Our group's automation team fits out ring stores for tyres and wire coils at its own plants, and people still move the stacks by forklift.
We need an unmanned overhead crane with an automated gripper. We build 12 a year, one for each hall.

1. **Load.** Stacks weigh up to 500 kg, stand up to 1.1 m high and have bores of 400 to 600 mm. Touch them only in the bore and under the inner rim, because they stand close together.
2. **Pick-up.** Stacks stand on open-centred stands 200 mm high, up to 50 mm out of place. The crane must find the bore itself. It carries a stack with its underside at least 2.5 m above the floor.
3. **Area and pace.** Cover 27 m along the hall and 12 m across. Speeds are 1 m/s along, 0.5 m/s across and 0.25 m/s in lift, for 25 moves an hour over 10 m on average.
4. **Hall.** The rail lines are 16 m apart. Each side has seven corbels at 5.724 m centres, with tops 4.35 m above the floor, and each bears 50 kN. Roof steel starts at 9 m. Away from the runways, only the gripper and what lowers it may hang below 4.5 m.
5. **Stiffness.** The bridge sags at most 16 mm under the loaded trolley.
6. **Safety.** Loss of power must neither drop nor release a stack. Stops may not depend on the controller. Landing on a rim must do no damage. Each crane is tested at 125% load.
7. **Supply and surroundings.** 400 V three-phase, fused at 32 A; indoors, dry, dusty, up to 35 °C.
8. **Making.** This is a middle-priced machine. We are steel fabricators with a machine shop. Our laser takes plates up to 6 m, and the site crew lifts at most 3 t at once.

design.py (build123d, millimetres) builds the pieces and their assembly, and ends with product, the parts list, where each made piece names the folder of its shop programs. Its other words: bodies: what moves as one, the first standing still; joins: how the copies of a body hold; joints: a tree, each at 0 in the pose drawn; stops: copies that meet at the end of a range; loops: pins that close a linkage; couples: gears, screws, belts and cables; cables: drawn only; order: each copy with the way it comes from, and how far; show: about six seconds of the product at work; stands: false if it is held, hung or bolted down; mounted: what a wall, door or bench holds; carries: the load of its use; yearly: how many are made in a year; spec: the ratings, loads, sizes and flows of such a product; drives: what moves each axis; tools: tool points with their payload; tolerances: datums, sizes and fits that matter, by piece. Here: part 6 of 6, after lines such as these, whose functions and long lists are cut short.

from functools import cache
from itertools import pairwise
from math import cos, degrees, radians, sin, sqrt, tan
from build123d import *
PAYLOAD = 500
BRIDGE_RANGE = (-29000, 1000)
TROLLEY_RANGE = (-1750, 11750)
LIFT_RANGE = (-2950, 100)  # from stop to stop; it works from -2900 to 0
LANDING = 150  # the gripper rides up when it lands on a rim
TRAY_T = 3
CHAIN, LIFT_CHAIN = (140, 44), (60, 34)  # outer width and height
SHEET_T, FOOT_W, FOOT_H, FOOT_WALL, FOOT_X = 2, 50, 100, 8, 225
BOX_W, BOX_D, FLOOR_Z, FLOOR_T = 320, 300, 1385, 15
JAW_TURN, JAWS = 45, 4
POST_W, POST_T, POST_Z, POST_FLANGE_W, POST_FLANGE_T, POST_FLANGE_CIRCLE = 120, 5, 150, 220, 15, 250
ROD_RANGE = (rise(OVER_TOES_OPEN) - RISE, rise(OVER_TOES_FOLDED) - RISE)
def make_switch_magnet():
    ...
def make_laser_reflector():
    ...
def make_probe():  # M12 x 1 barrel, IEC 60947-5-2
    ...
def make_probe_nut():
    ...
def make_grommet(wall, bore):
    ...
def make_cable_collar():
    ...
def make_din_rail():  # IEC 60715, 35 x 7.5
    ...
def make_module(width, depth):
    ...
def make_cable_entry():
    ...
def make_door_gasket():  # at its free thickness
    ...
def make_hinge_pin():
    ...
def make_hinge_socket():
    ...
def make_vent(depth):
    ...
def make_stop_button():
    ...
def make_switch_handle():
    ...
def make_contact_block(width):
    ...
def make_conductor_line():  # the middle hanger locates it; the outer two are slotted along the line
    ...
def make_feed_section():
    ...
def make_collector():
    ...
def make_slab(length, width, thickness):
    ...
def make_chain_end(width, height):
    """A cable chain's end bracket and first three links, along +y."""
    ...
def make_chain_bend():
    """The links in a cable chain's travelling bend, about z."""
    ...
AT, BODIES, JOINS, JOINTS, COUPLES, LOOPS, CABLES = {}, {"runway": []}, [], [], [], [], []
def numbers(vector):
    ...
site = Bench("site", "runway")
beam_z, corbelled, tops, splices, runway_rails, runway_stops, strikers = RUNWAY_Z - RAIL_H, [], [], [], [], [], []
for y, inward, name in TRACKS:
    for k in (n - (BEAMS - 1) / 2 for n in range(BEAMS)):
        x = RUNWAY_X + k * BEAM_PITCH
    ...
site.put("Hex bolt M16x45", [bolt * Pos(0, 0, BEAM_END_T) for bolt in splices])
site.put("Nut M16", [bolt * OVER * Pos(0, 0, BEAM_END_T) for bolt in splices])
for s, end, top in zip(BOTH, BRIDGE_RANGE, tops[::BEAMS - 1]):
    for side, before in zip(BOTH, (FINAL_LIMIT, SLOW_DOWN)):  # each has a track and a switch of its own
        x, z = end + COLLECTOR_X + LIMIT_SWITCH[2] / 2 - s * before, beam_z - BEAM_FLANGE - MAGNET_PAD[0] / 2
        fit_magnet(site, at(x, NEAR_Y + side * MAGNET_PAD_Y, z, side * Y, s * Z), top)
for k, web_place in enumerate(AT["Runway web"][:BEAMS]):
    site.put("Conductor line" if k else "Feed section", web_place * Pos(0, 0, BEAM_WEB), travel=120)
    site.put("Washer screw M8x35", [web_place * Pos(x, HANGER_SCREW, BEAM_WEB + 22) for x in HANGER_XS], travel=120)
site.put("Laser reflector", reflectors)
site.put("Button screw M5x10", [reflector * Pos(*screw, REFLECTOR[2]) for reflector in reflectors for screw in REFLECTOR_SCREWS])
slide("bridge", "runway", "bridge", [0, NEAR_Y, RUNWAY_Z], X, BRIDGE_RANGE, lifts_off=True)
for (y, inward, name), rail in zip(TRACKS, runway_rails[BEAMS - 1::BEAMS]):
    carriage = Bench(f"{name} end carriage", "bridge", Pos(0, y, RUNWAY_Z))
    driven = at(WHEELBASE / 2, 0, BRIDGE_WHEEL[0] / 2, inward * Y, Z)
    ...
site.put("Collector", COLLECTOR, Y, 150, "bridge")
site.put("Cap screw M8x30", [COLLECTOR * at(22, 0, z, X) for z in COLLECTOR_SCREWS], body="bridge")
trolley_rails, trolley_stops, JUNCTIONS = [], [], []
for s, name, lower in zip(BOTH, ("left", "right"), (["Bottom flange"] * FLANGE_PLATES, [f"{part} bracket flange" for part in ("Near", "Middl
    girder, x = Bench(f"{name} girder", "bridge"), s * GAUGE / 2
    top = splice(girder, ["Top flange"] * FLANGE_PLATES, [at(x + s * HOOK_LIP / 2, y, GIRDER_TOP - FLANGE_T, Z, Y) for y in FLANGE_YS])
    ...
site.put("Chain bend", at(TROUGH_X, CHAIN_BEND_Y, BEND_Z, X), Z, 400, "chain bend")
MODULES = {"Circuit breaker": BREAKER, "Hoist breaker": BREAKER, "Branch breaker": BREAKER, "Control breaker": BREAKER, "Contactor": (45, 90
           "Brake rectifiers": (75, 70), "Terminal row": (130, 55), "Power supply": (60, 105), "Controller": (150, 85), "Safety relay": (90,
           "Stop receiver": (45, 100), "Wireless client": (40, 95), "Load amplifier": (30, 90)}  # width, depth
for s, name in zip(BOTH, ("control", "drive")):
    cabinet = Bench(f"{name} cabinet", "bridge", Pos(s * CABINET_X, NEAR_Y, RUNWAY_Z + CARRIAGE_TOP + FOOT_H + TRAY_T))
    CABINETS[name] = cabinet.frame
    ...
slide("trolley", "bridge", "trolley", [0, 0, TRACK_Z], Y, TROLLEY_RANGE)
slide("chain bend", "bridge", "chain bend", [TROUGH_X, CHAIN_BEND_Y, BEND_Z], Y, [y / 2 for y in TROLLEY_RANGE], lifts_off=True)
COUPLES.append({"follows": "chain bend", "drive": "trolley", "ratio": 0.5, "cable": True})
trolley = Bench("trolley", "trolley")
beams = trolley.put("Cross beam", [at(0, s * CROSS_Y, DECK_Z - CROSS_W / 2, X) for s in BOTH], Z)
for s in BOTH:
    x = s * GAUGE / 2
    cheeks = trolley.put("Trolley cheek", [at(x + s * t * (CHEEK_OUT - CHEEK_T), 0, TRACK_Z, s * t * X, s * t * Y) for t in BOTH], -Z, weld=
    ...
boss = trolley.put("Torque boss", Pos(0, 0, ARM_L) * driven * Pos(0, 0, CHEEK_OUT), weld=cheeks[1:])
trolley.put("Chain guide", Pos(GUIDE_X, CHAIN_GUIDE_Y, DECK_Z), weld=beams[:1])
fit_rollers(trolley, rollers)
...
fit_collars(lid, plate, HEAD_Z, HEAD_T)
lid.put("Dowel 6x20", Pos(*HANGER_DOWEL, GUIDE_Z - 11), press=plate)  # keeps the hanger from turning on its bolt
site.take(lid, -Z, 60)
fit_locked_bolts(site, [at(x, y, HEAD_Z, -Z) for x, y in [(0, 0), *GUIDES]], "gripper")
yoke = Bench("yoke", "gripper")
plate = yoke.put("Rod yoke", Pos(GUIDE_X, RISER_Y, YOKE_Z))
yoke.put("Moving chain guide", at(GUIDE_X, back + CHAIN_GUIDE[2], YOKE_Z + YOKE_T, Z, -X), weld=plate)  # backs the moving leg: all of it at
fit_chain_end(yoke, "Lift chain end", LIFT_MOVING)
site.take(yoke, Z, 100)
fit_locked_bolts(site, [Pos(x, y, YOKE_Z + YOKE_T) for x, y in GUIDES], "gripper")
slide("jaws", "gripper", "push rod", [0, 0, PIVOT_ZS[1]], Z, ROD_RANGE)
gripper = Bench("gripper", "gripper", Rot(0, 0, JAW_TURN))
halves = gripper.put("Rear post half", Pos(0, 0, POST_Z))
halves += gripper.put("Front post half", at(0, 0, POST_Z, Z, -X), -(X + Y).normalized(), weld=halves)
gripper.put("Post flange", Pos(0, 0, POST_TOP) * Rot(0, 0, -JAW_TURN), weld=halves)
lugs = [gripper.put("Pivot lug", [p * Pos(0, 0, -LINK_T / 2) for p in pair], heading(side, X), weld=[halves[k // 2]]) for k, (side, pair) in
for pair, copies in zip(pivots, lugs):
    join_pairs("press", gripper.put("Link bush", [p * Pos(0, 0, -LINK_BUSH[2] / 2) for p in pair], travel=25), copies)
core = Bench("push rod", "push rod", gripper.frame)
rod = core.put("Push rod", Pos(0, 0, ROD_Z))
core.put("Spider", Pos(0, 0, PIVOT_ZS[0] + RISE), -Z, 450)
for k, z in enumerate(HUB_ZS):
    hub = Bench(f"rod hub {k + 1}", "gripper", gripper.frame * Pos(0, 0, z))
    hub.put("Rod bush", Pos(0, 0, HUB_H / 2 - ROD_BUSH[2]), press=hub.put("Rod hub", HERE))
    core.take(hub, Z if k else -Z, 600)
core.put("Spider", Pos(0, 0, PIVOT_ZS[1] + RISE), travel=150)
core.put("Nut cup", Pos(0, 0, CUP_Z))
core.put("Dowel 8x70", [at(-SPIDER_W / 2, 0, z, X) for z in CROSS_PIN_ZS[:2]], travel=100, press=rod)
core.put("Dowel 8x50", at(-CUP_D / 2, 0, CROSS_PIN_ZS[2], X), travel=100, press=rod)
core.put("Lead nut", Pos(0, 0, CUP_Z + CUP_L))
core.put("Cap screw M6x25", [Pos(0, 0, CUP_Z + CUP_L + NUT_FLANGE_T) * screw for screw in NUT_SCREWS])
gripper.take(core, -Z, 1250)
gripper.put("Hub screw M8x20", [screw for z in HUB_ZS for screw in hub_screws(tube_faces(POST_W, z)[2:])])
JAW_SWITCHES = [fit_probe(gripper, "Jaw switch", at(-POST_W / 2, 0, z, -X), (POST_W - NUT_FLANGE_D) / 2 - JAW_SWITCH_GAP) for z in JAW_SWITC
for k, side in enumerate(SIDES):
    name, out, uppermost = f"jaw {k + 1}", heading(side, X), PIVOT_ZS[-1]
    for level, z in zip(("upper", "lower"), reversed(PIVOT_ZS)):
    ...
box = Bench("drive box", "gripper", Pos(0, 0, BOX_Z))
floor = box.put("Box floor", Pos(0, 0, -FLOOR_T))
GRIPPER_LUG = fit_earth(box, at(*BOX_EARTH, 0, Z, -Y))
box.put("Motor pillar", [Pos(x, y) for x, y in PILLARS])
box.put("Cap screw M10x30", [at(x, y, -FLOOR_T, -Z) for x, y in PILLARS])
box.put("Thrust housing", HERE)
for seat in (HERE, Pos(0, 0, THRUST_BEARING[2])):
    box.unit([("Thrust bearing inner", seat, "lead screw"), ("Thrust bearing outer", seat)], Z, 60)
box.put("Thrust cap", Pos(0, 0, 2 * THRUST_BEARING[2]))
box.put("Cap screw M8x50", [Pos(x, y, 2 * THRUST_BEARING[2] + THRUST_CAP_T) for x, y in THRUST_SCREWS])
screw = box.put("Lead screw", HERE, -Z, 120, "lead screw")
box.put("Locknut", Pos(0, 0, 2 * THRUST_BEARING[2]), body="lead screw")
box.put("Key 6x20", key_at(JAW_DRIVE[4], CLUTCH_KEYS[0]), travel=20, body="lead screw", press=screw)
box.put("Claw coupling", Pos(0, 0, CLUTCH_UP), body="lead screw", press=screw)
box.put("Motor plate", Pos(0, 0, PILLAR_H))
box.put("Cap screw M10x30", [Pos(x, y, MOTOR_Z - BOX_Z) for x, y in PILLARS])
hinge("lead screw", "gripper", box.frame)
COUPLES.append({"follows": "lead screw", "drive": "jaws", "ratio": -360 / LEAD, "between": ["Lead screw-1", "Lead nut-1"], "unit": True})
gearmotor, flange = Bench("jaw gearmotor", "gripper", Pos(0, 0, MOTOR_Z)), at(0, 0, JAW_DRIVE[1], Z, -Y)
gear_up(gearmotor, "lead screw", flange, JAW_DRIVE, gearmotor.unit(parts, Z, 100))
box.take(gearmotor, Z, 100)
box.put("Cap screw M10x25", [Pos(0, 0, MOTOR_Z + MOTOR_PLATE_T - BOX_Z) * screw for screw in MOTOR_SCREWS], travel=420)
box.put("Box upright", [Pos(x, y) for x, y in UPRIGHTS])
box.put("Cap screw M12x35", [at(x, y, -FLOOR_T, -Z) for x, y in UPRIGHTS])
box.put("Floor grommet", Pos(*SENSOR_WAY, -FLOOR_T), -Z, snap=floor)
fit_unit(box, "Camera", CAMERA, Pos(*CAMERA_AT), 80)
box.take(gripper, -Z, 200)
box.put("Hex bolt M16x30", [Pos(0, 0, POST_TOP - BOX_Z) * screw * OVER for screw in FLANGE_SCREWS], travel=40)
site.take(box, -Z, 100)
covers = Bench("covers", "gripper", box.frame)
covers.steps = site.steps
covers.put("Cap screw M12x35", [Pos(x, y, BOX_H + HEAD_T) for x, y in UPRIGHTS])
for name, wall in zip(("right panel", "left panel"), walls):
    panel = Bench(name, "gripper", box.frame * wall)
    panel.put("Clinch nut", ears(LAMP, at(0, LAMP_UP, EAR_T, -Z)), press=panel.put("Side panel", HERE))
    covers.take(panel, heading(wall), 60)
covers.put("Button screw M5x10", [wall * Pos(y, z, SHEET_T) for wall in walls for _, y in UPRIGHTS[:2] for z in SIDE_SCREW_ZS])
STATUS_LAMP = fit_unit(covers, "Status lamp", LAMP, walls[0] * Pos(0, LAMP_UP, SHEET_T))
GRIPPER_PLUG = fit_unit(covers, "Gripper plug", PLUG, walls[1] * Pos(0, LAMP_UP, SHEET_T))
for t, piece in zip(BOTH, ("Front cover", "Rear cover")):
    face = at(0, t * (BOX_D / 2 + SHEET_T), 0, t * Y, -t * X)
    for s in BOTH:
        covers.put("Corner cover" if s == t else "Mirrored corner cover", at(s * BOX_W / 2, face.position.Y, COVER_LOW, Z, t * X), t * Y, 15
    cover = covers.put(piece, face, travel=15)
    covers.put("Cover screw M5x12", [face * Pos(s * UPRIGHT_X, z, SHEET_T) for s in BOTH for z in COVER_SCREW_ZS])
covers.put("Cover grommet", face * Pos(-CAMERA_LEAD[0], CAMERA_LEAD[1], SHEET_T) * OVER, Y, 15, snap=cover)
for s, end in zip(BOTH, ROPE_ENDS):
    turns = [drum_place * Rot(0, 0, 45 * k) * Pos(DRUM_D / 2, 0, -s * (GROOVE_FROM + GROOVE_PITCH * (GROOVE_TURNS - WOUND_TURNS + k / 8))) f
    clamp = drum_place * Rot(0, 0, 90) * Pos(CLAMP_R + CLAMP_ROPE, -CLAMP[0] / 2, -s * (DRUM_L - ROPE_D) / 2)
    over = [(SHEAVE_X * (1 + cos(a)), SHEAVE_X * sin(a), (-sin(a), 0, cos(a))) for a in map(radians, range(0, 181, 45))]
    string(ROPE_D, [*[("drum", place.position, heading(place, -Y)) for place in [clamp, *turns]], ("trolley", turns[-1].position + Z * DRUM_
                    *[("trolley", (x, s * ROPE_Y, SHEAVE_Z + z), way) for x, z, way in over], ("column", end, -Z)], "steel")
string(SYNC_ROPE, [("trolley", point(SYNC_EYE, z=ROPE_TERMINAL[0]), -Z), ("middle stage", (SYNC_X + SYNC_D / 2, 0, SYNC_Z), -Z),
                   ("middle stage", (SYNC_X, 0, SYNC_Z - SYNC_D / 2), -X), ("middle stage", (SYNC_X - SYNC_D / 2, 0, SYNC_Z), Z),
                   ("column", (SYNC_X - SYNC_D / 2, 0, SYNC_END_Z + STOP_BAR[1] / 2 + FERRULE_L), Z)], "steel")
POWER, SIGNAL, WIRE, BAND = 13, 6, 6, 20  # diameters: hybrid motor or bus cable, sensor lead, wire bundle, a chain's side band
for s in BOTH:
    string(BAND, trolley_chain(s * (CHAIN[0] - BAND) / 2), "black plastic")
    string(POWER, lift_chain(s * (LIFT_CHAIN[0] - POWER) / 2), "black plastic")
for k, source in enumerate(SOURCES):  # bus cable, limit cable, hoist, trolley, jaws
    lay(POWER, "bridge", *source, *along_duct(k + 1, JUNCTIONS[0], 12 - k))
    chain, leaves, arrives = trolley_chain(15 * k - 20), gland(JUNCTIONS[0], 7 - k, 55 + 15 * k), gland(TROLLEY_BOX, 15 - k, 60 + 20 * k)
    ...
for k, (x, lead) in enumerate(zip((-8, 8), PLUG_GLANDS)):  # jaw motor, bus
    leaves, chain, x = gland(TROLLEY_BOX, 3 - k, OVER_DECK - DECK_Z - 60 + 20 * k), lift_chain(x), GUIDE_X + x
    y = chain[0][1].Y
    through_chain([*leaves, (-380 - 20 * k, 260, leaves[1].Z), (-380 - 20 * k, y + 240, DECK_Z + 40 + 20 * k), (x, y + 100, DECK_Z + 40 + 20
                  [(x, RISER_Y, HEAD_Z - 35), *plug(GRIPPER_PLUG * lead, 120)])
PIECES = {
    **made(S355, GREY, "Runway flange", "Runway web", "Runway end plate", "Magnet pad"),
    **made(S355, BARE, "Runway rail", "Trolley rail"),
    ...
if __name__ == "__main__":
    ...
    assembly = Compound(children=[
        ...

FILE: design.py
        *[place * make_probe() for place in AT["Top switch"]],  # Top switch
        *[place * make_probe() for place in AT["Landing sensor"]],  # Landing sensor
        *[place * make_probe_nut() for place in AT["Sensor nut"]],  # Sensor nut
        *[place * make_grommet(FLOOR_T, 10) for place in AT["Floor grommet"]],  # Floor grommet
        *[place * make_grommet(SHEET_T, 5) for place in AT["Cover grommet"]],  # Cover grommet
        *[place * make_grommet(TRAY_T, WIRE) for place in AT["Roof grommet"]],  # Roof grommet
        *[place * make_grommet(TRAY_T, POWER) for place in AT["Trough grommet"]],  # Trough grommet
        *[place * make_cable_collar() for place in AT["Cable collar"]],  # Cable collar
        *[place * make_door_gasket() for place in AT["Door gasket"]],  # Door gasket
        *[place * make_hinge_pin() for place in AT["Hinge pin"]],  # Hinge pin
        *[place * make_hinge_socket() for place in AT["Hinge socket"]],  # Hinge socket
        *[place * make_din_rail() for place in AT["DIN rail"]],  # DIN rail
        *[place * make_module(*MODULES["Circuit breaker"]) for place in AT["Circuit breaker"]],  # Circuit breaker
        *[place * make_module(*MODULES["Hoist breaker"]) for place in AT["Hoist breaker"]],  # Hoist breaker
        *[place * make_module(*MODULES["Branch breaker"]) for place in AT["Branch breaker"]],  # Branch breaker
        *[place * make_module(*MODULES["Control breaker"]) for place in AT["Control breaker"]],  # Control breaker
        *[place * make_module(*MODULES["Contactor"]) for place in AT["Contactor"]],  # Contactor
        *[place * make_module(*MODULES["Brake rectifiers"]) for place in AT["Brake rectifiers"]],  # Brake rectifiers
        *[place * make_module(*MODULES["Terminal row"]) for place in AT["Terminal row"]],  # Terminal row
        *[place * make_module(*MODULES["Power supply"]) for place in AT["Power supply"]],  # Power supply
        *[place * make_module(*MODULES["Controller"]) for place in AT["Controller"]],  # Controller

        *[place * make_module(*MODULES["Safety relay"]) for place in AT["Safety relay"]],  # Safety relay
        *[place * make_module(*MODULES["Stop receiver"]) for place in AT["Stop receiver"]],  # Stop receiver
        *[place * make_module(*MODULES["Wireless client"]) for place in AT["Wireless client"]],  # Wireless client
        *[place * make_module(*MODULES["Load amplifier"]) for place in AT["Load amplifier"]],  # Load amplifier
        *[place * make_cable_entry() for place in AT["Cable entry"]],  # Cable entry
        *[place * make_vent(50) for place in AT["Filter fan"]],  # Filter fan
        *[place * make_vent(16) for place in AT["Exit filter"]],  # Exit filter
        *[place * make_stop_button() for place in AT["Stop button"]],  # Stop button
        *[place * make_switch_handle() for place in AT["Main switch handle"]],  # Main switch handle
        *[place * make_contact_block(40) for place in AT["Stop contacts"]],  # Stop contacts
        *[place * make_contact_block(64) for place in AT["Main switch"]],  # Main switch
        *[place * make_conductor_line() for place in AT["Conductor line"]],  # Conductor line
        *[place * make_feed_section() for place in AT["Feed section"]],  # Feed section
        *[place * make_collector() for place in AT["Collector"]],  # Collector
        *[place * make_switch_magnet() for place in AT["Switch magnet"]],  # Switch magnet
        *[place * make_laser_reflector() for place in AT["Laser reflector"]],  # Laser reflector
        *[place * make_slab(TROLLEY_RANGE[1] - TROLLEY_RANGE[0] + 200, 30, 0.3) for place in AT["Barcode tape"]],  # Barcode tape
        *[place * make_chain_end(*CHAIN) for place in AT["Chain end"]],  # Chain end
        *[place * make_chain_bend() for place in AT["Chain bend"]],  # Chain bend
        *[place * make_chain_end(*LIFT_CHAIN) for place in AT["Lift chain end"]],  # Lift chain end
    ])

product = {
    "name": "Overhead crane with automatic bore gripper",
    "yearly": 12,
    "pieces": PIECES,
    "bodies": BODIES,
    "joins": JOINS,
    "joints": JOINTS,
    "loops": LOOPS,
    "couples": COUPLES,
    "stops": [
        *[{"joint": "bridge", "at": end, "between": [f"Bridge buffer-{k + 1}", strikers[k]]} for k, end in enumerate(BRIDGE_RANGE)],
        *[{"joint": "trolley", "at": end, "between": [f"Trolley buffer-{k + 1}", trolley_stops[k]]} for k, end in enumerate(TROLLEY_RANGE)],
        {"joint": "lift", "at": LIFT_RANGE[0], "between": ["Stop bar-1", "Stop plug-1"]},
        {"joint": "lift", "at": LIFT_RANGE[0], "between": ["Stop bar-4", "Stop plug-3"]},
        {"joint": "lift", "at": LIFT_RANGE[1], "between": ["Lifting plate-1", "Middle tube-1"]},
        {"joint": "lift", "at": LIFT_RANGE[1], "between": ["Middle tube-1", "Mast cap-1"]},
        {"joint": "landing", "at": 0, "between": ["Hanger-1", "Hanger collar-1"]},
        {"joint": "landing", "at": LANDING, "between": ["Head plate-1", "Hanger collar-1"]},
        *[{"joint": "jaws", "at": end, "between": ["Slider fork-1", "Rear post half-1"]} for end in numbers(ROD_RANGE)],
    ],
    "drives": [  # 1450 rpm motors; gears pass 94 %, the lead screw 36 %
        {"joint": "bridge", "by": ["Bridge motor stator-1", "Bridge motor rotor-1"], "rated": 4100, "peak": 6200, "speed": 1000, "brake": True},
        {"joint": "trolley", "by": ["Trolley motor stator-1", "Trolley motor rotor-1"], "rated": 1390, "peak": 2500, "speed": 500, "brake": True},
        {"joint": "lift", "by": ["Hoist motor stator-1", "Hoist motor rotor-1"], "rated": 14500, "peak": 22000, "speed": 250, "brake": True},
        {"joint": "jaws", "by": ["Jaw motor stator-1", "Jaw motor rotor-1"], "rated": 8700, "peak": 13000, "speed": 10, "brake": True},
    ],
    "tools": [{"on": "Rear post half-1", "at": [0, 0, POST_Z], "payload_kg": PAYLOAD}],
    "carries": [{"on": [f"Toe-{k + 1}" for k in range(JAWS)], "newtons": 9.81 * PAYLOAD}],
    "cables": CABLES,
    "order": site.steps,
    "show": [
        {"move": {"lift": -1600}, "seconds": 1},
        {"move": {"jaws": round(ROD_RANGE[0] + 1)}, "seconds": 0.8},
        {"move": {"lift": 0}, "seconds": 0.8},
        {"move": {"bridge": -4000, "trolley": 7000}, "seconds": 1.8},
        {"move": {"lift": -2900}, "seconds": 1},
        {"move": {"jaws": round(ROD_RANGE[1] - 0.5)}, "seconds": 0.7},
        {"move": {"lift": 0}, "seconds": 0.9},
    ],
    "stands": False,
    "mounted": corbelled,
    # Dowel holes are reamed through both pieces: the girders' once the bridge is squared in the shop, the hooks' once they are set.
    "tolerances": {"together": [["Girder seat", "Carriage pad"], ["Anti-lift hook", "Trolley end"]]},
    "spec": {"grams": 7300000 + 5300000, "volts": 400, "watts": 10500},  # the crane and its 34 m of runway, both estimated
}
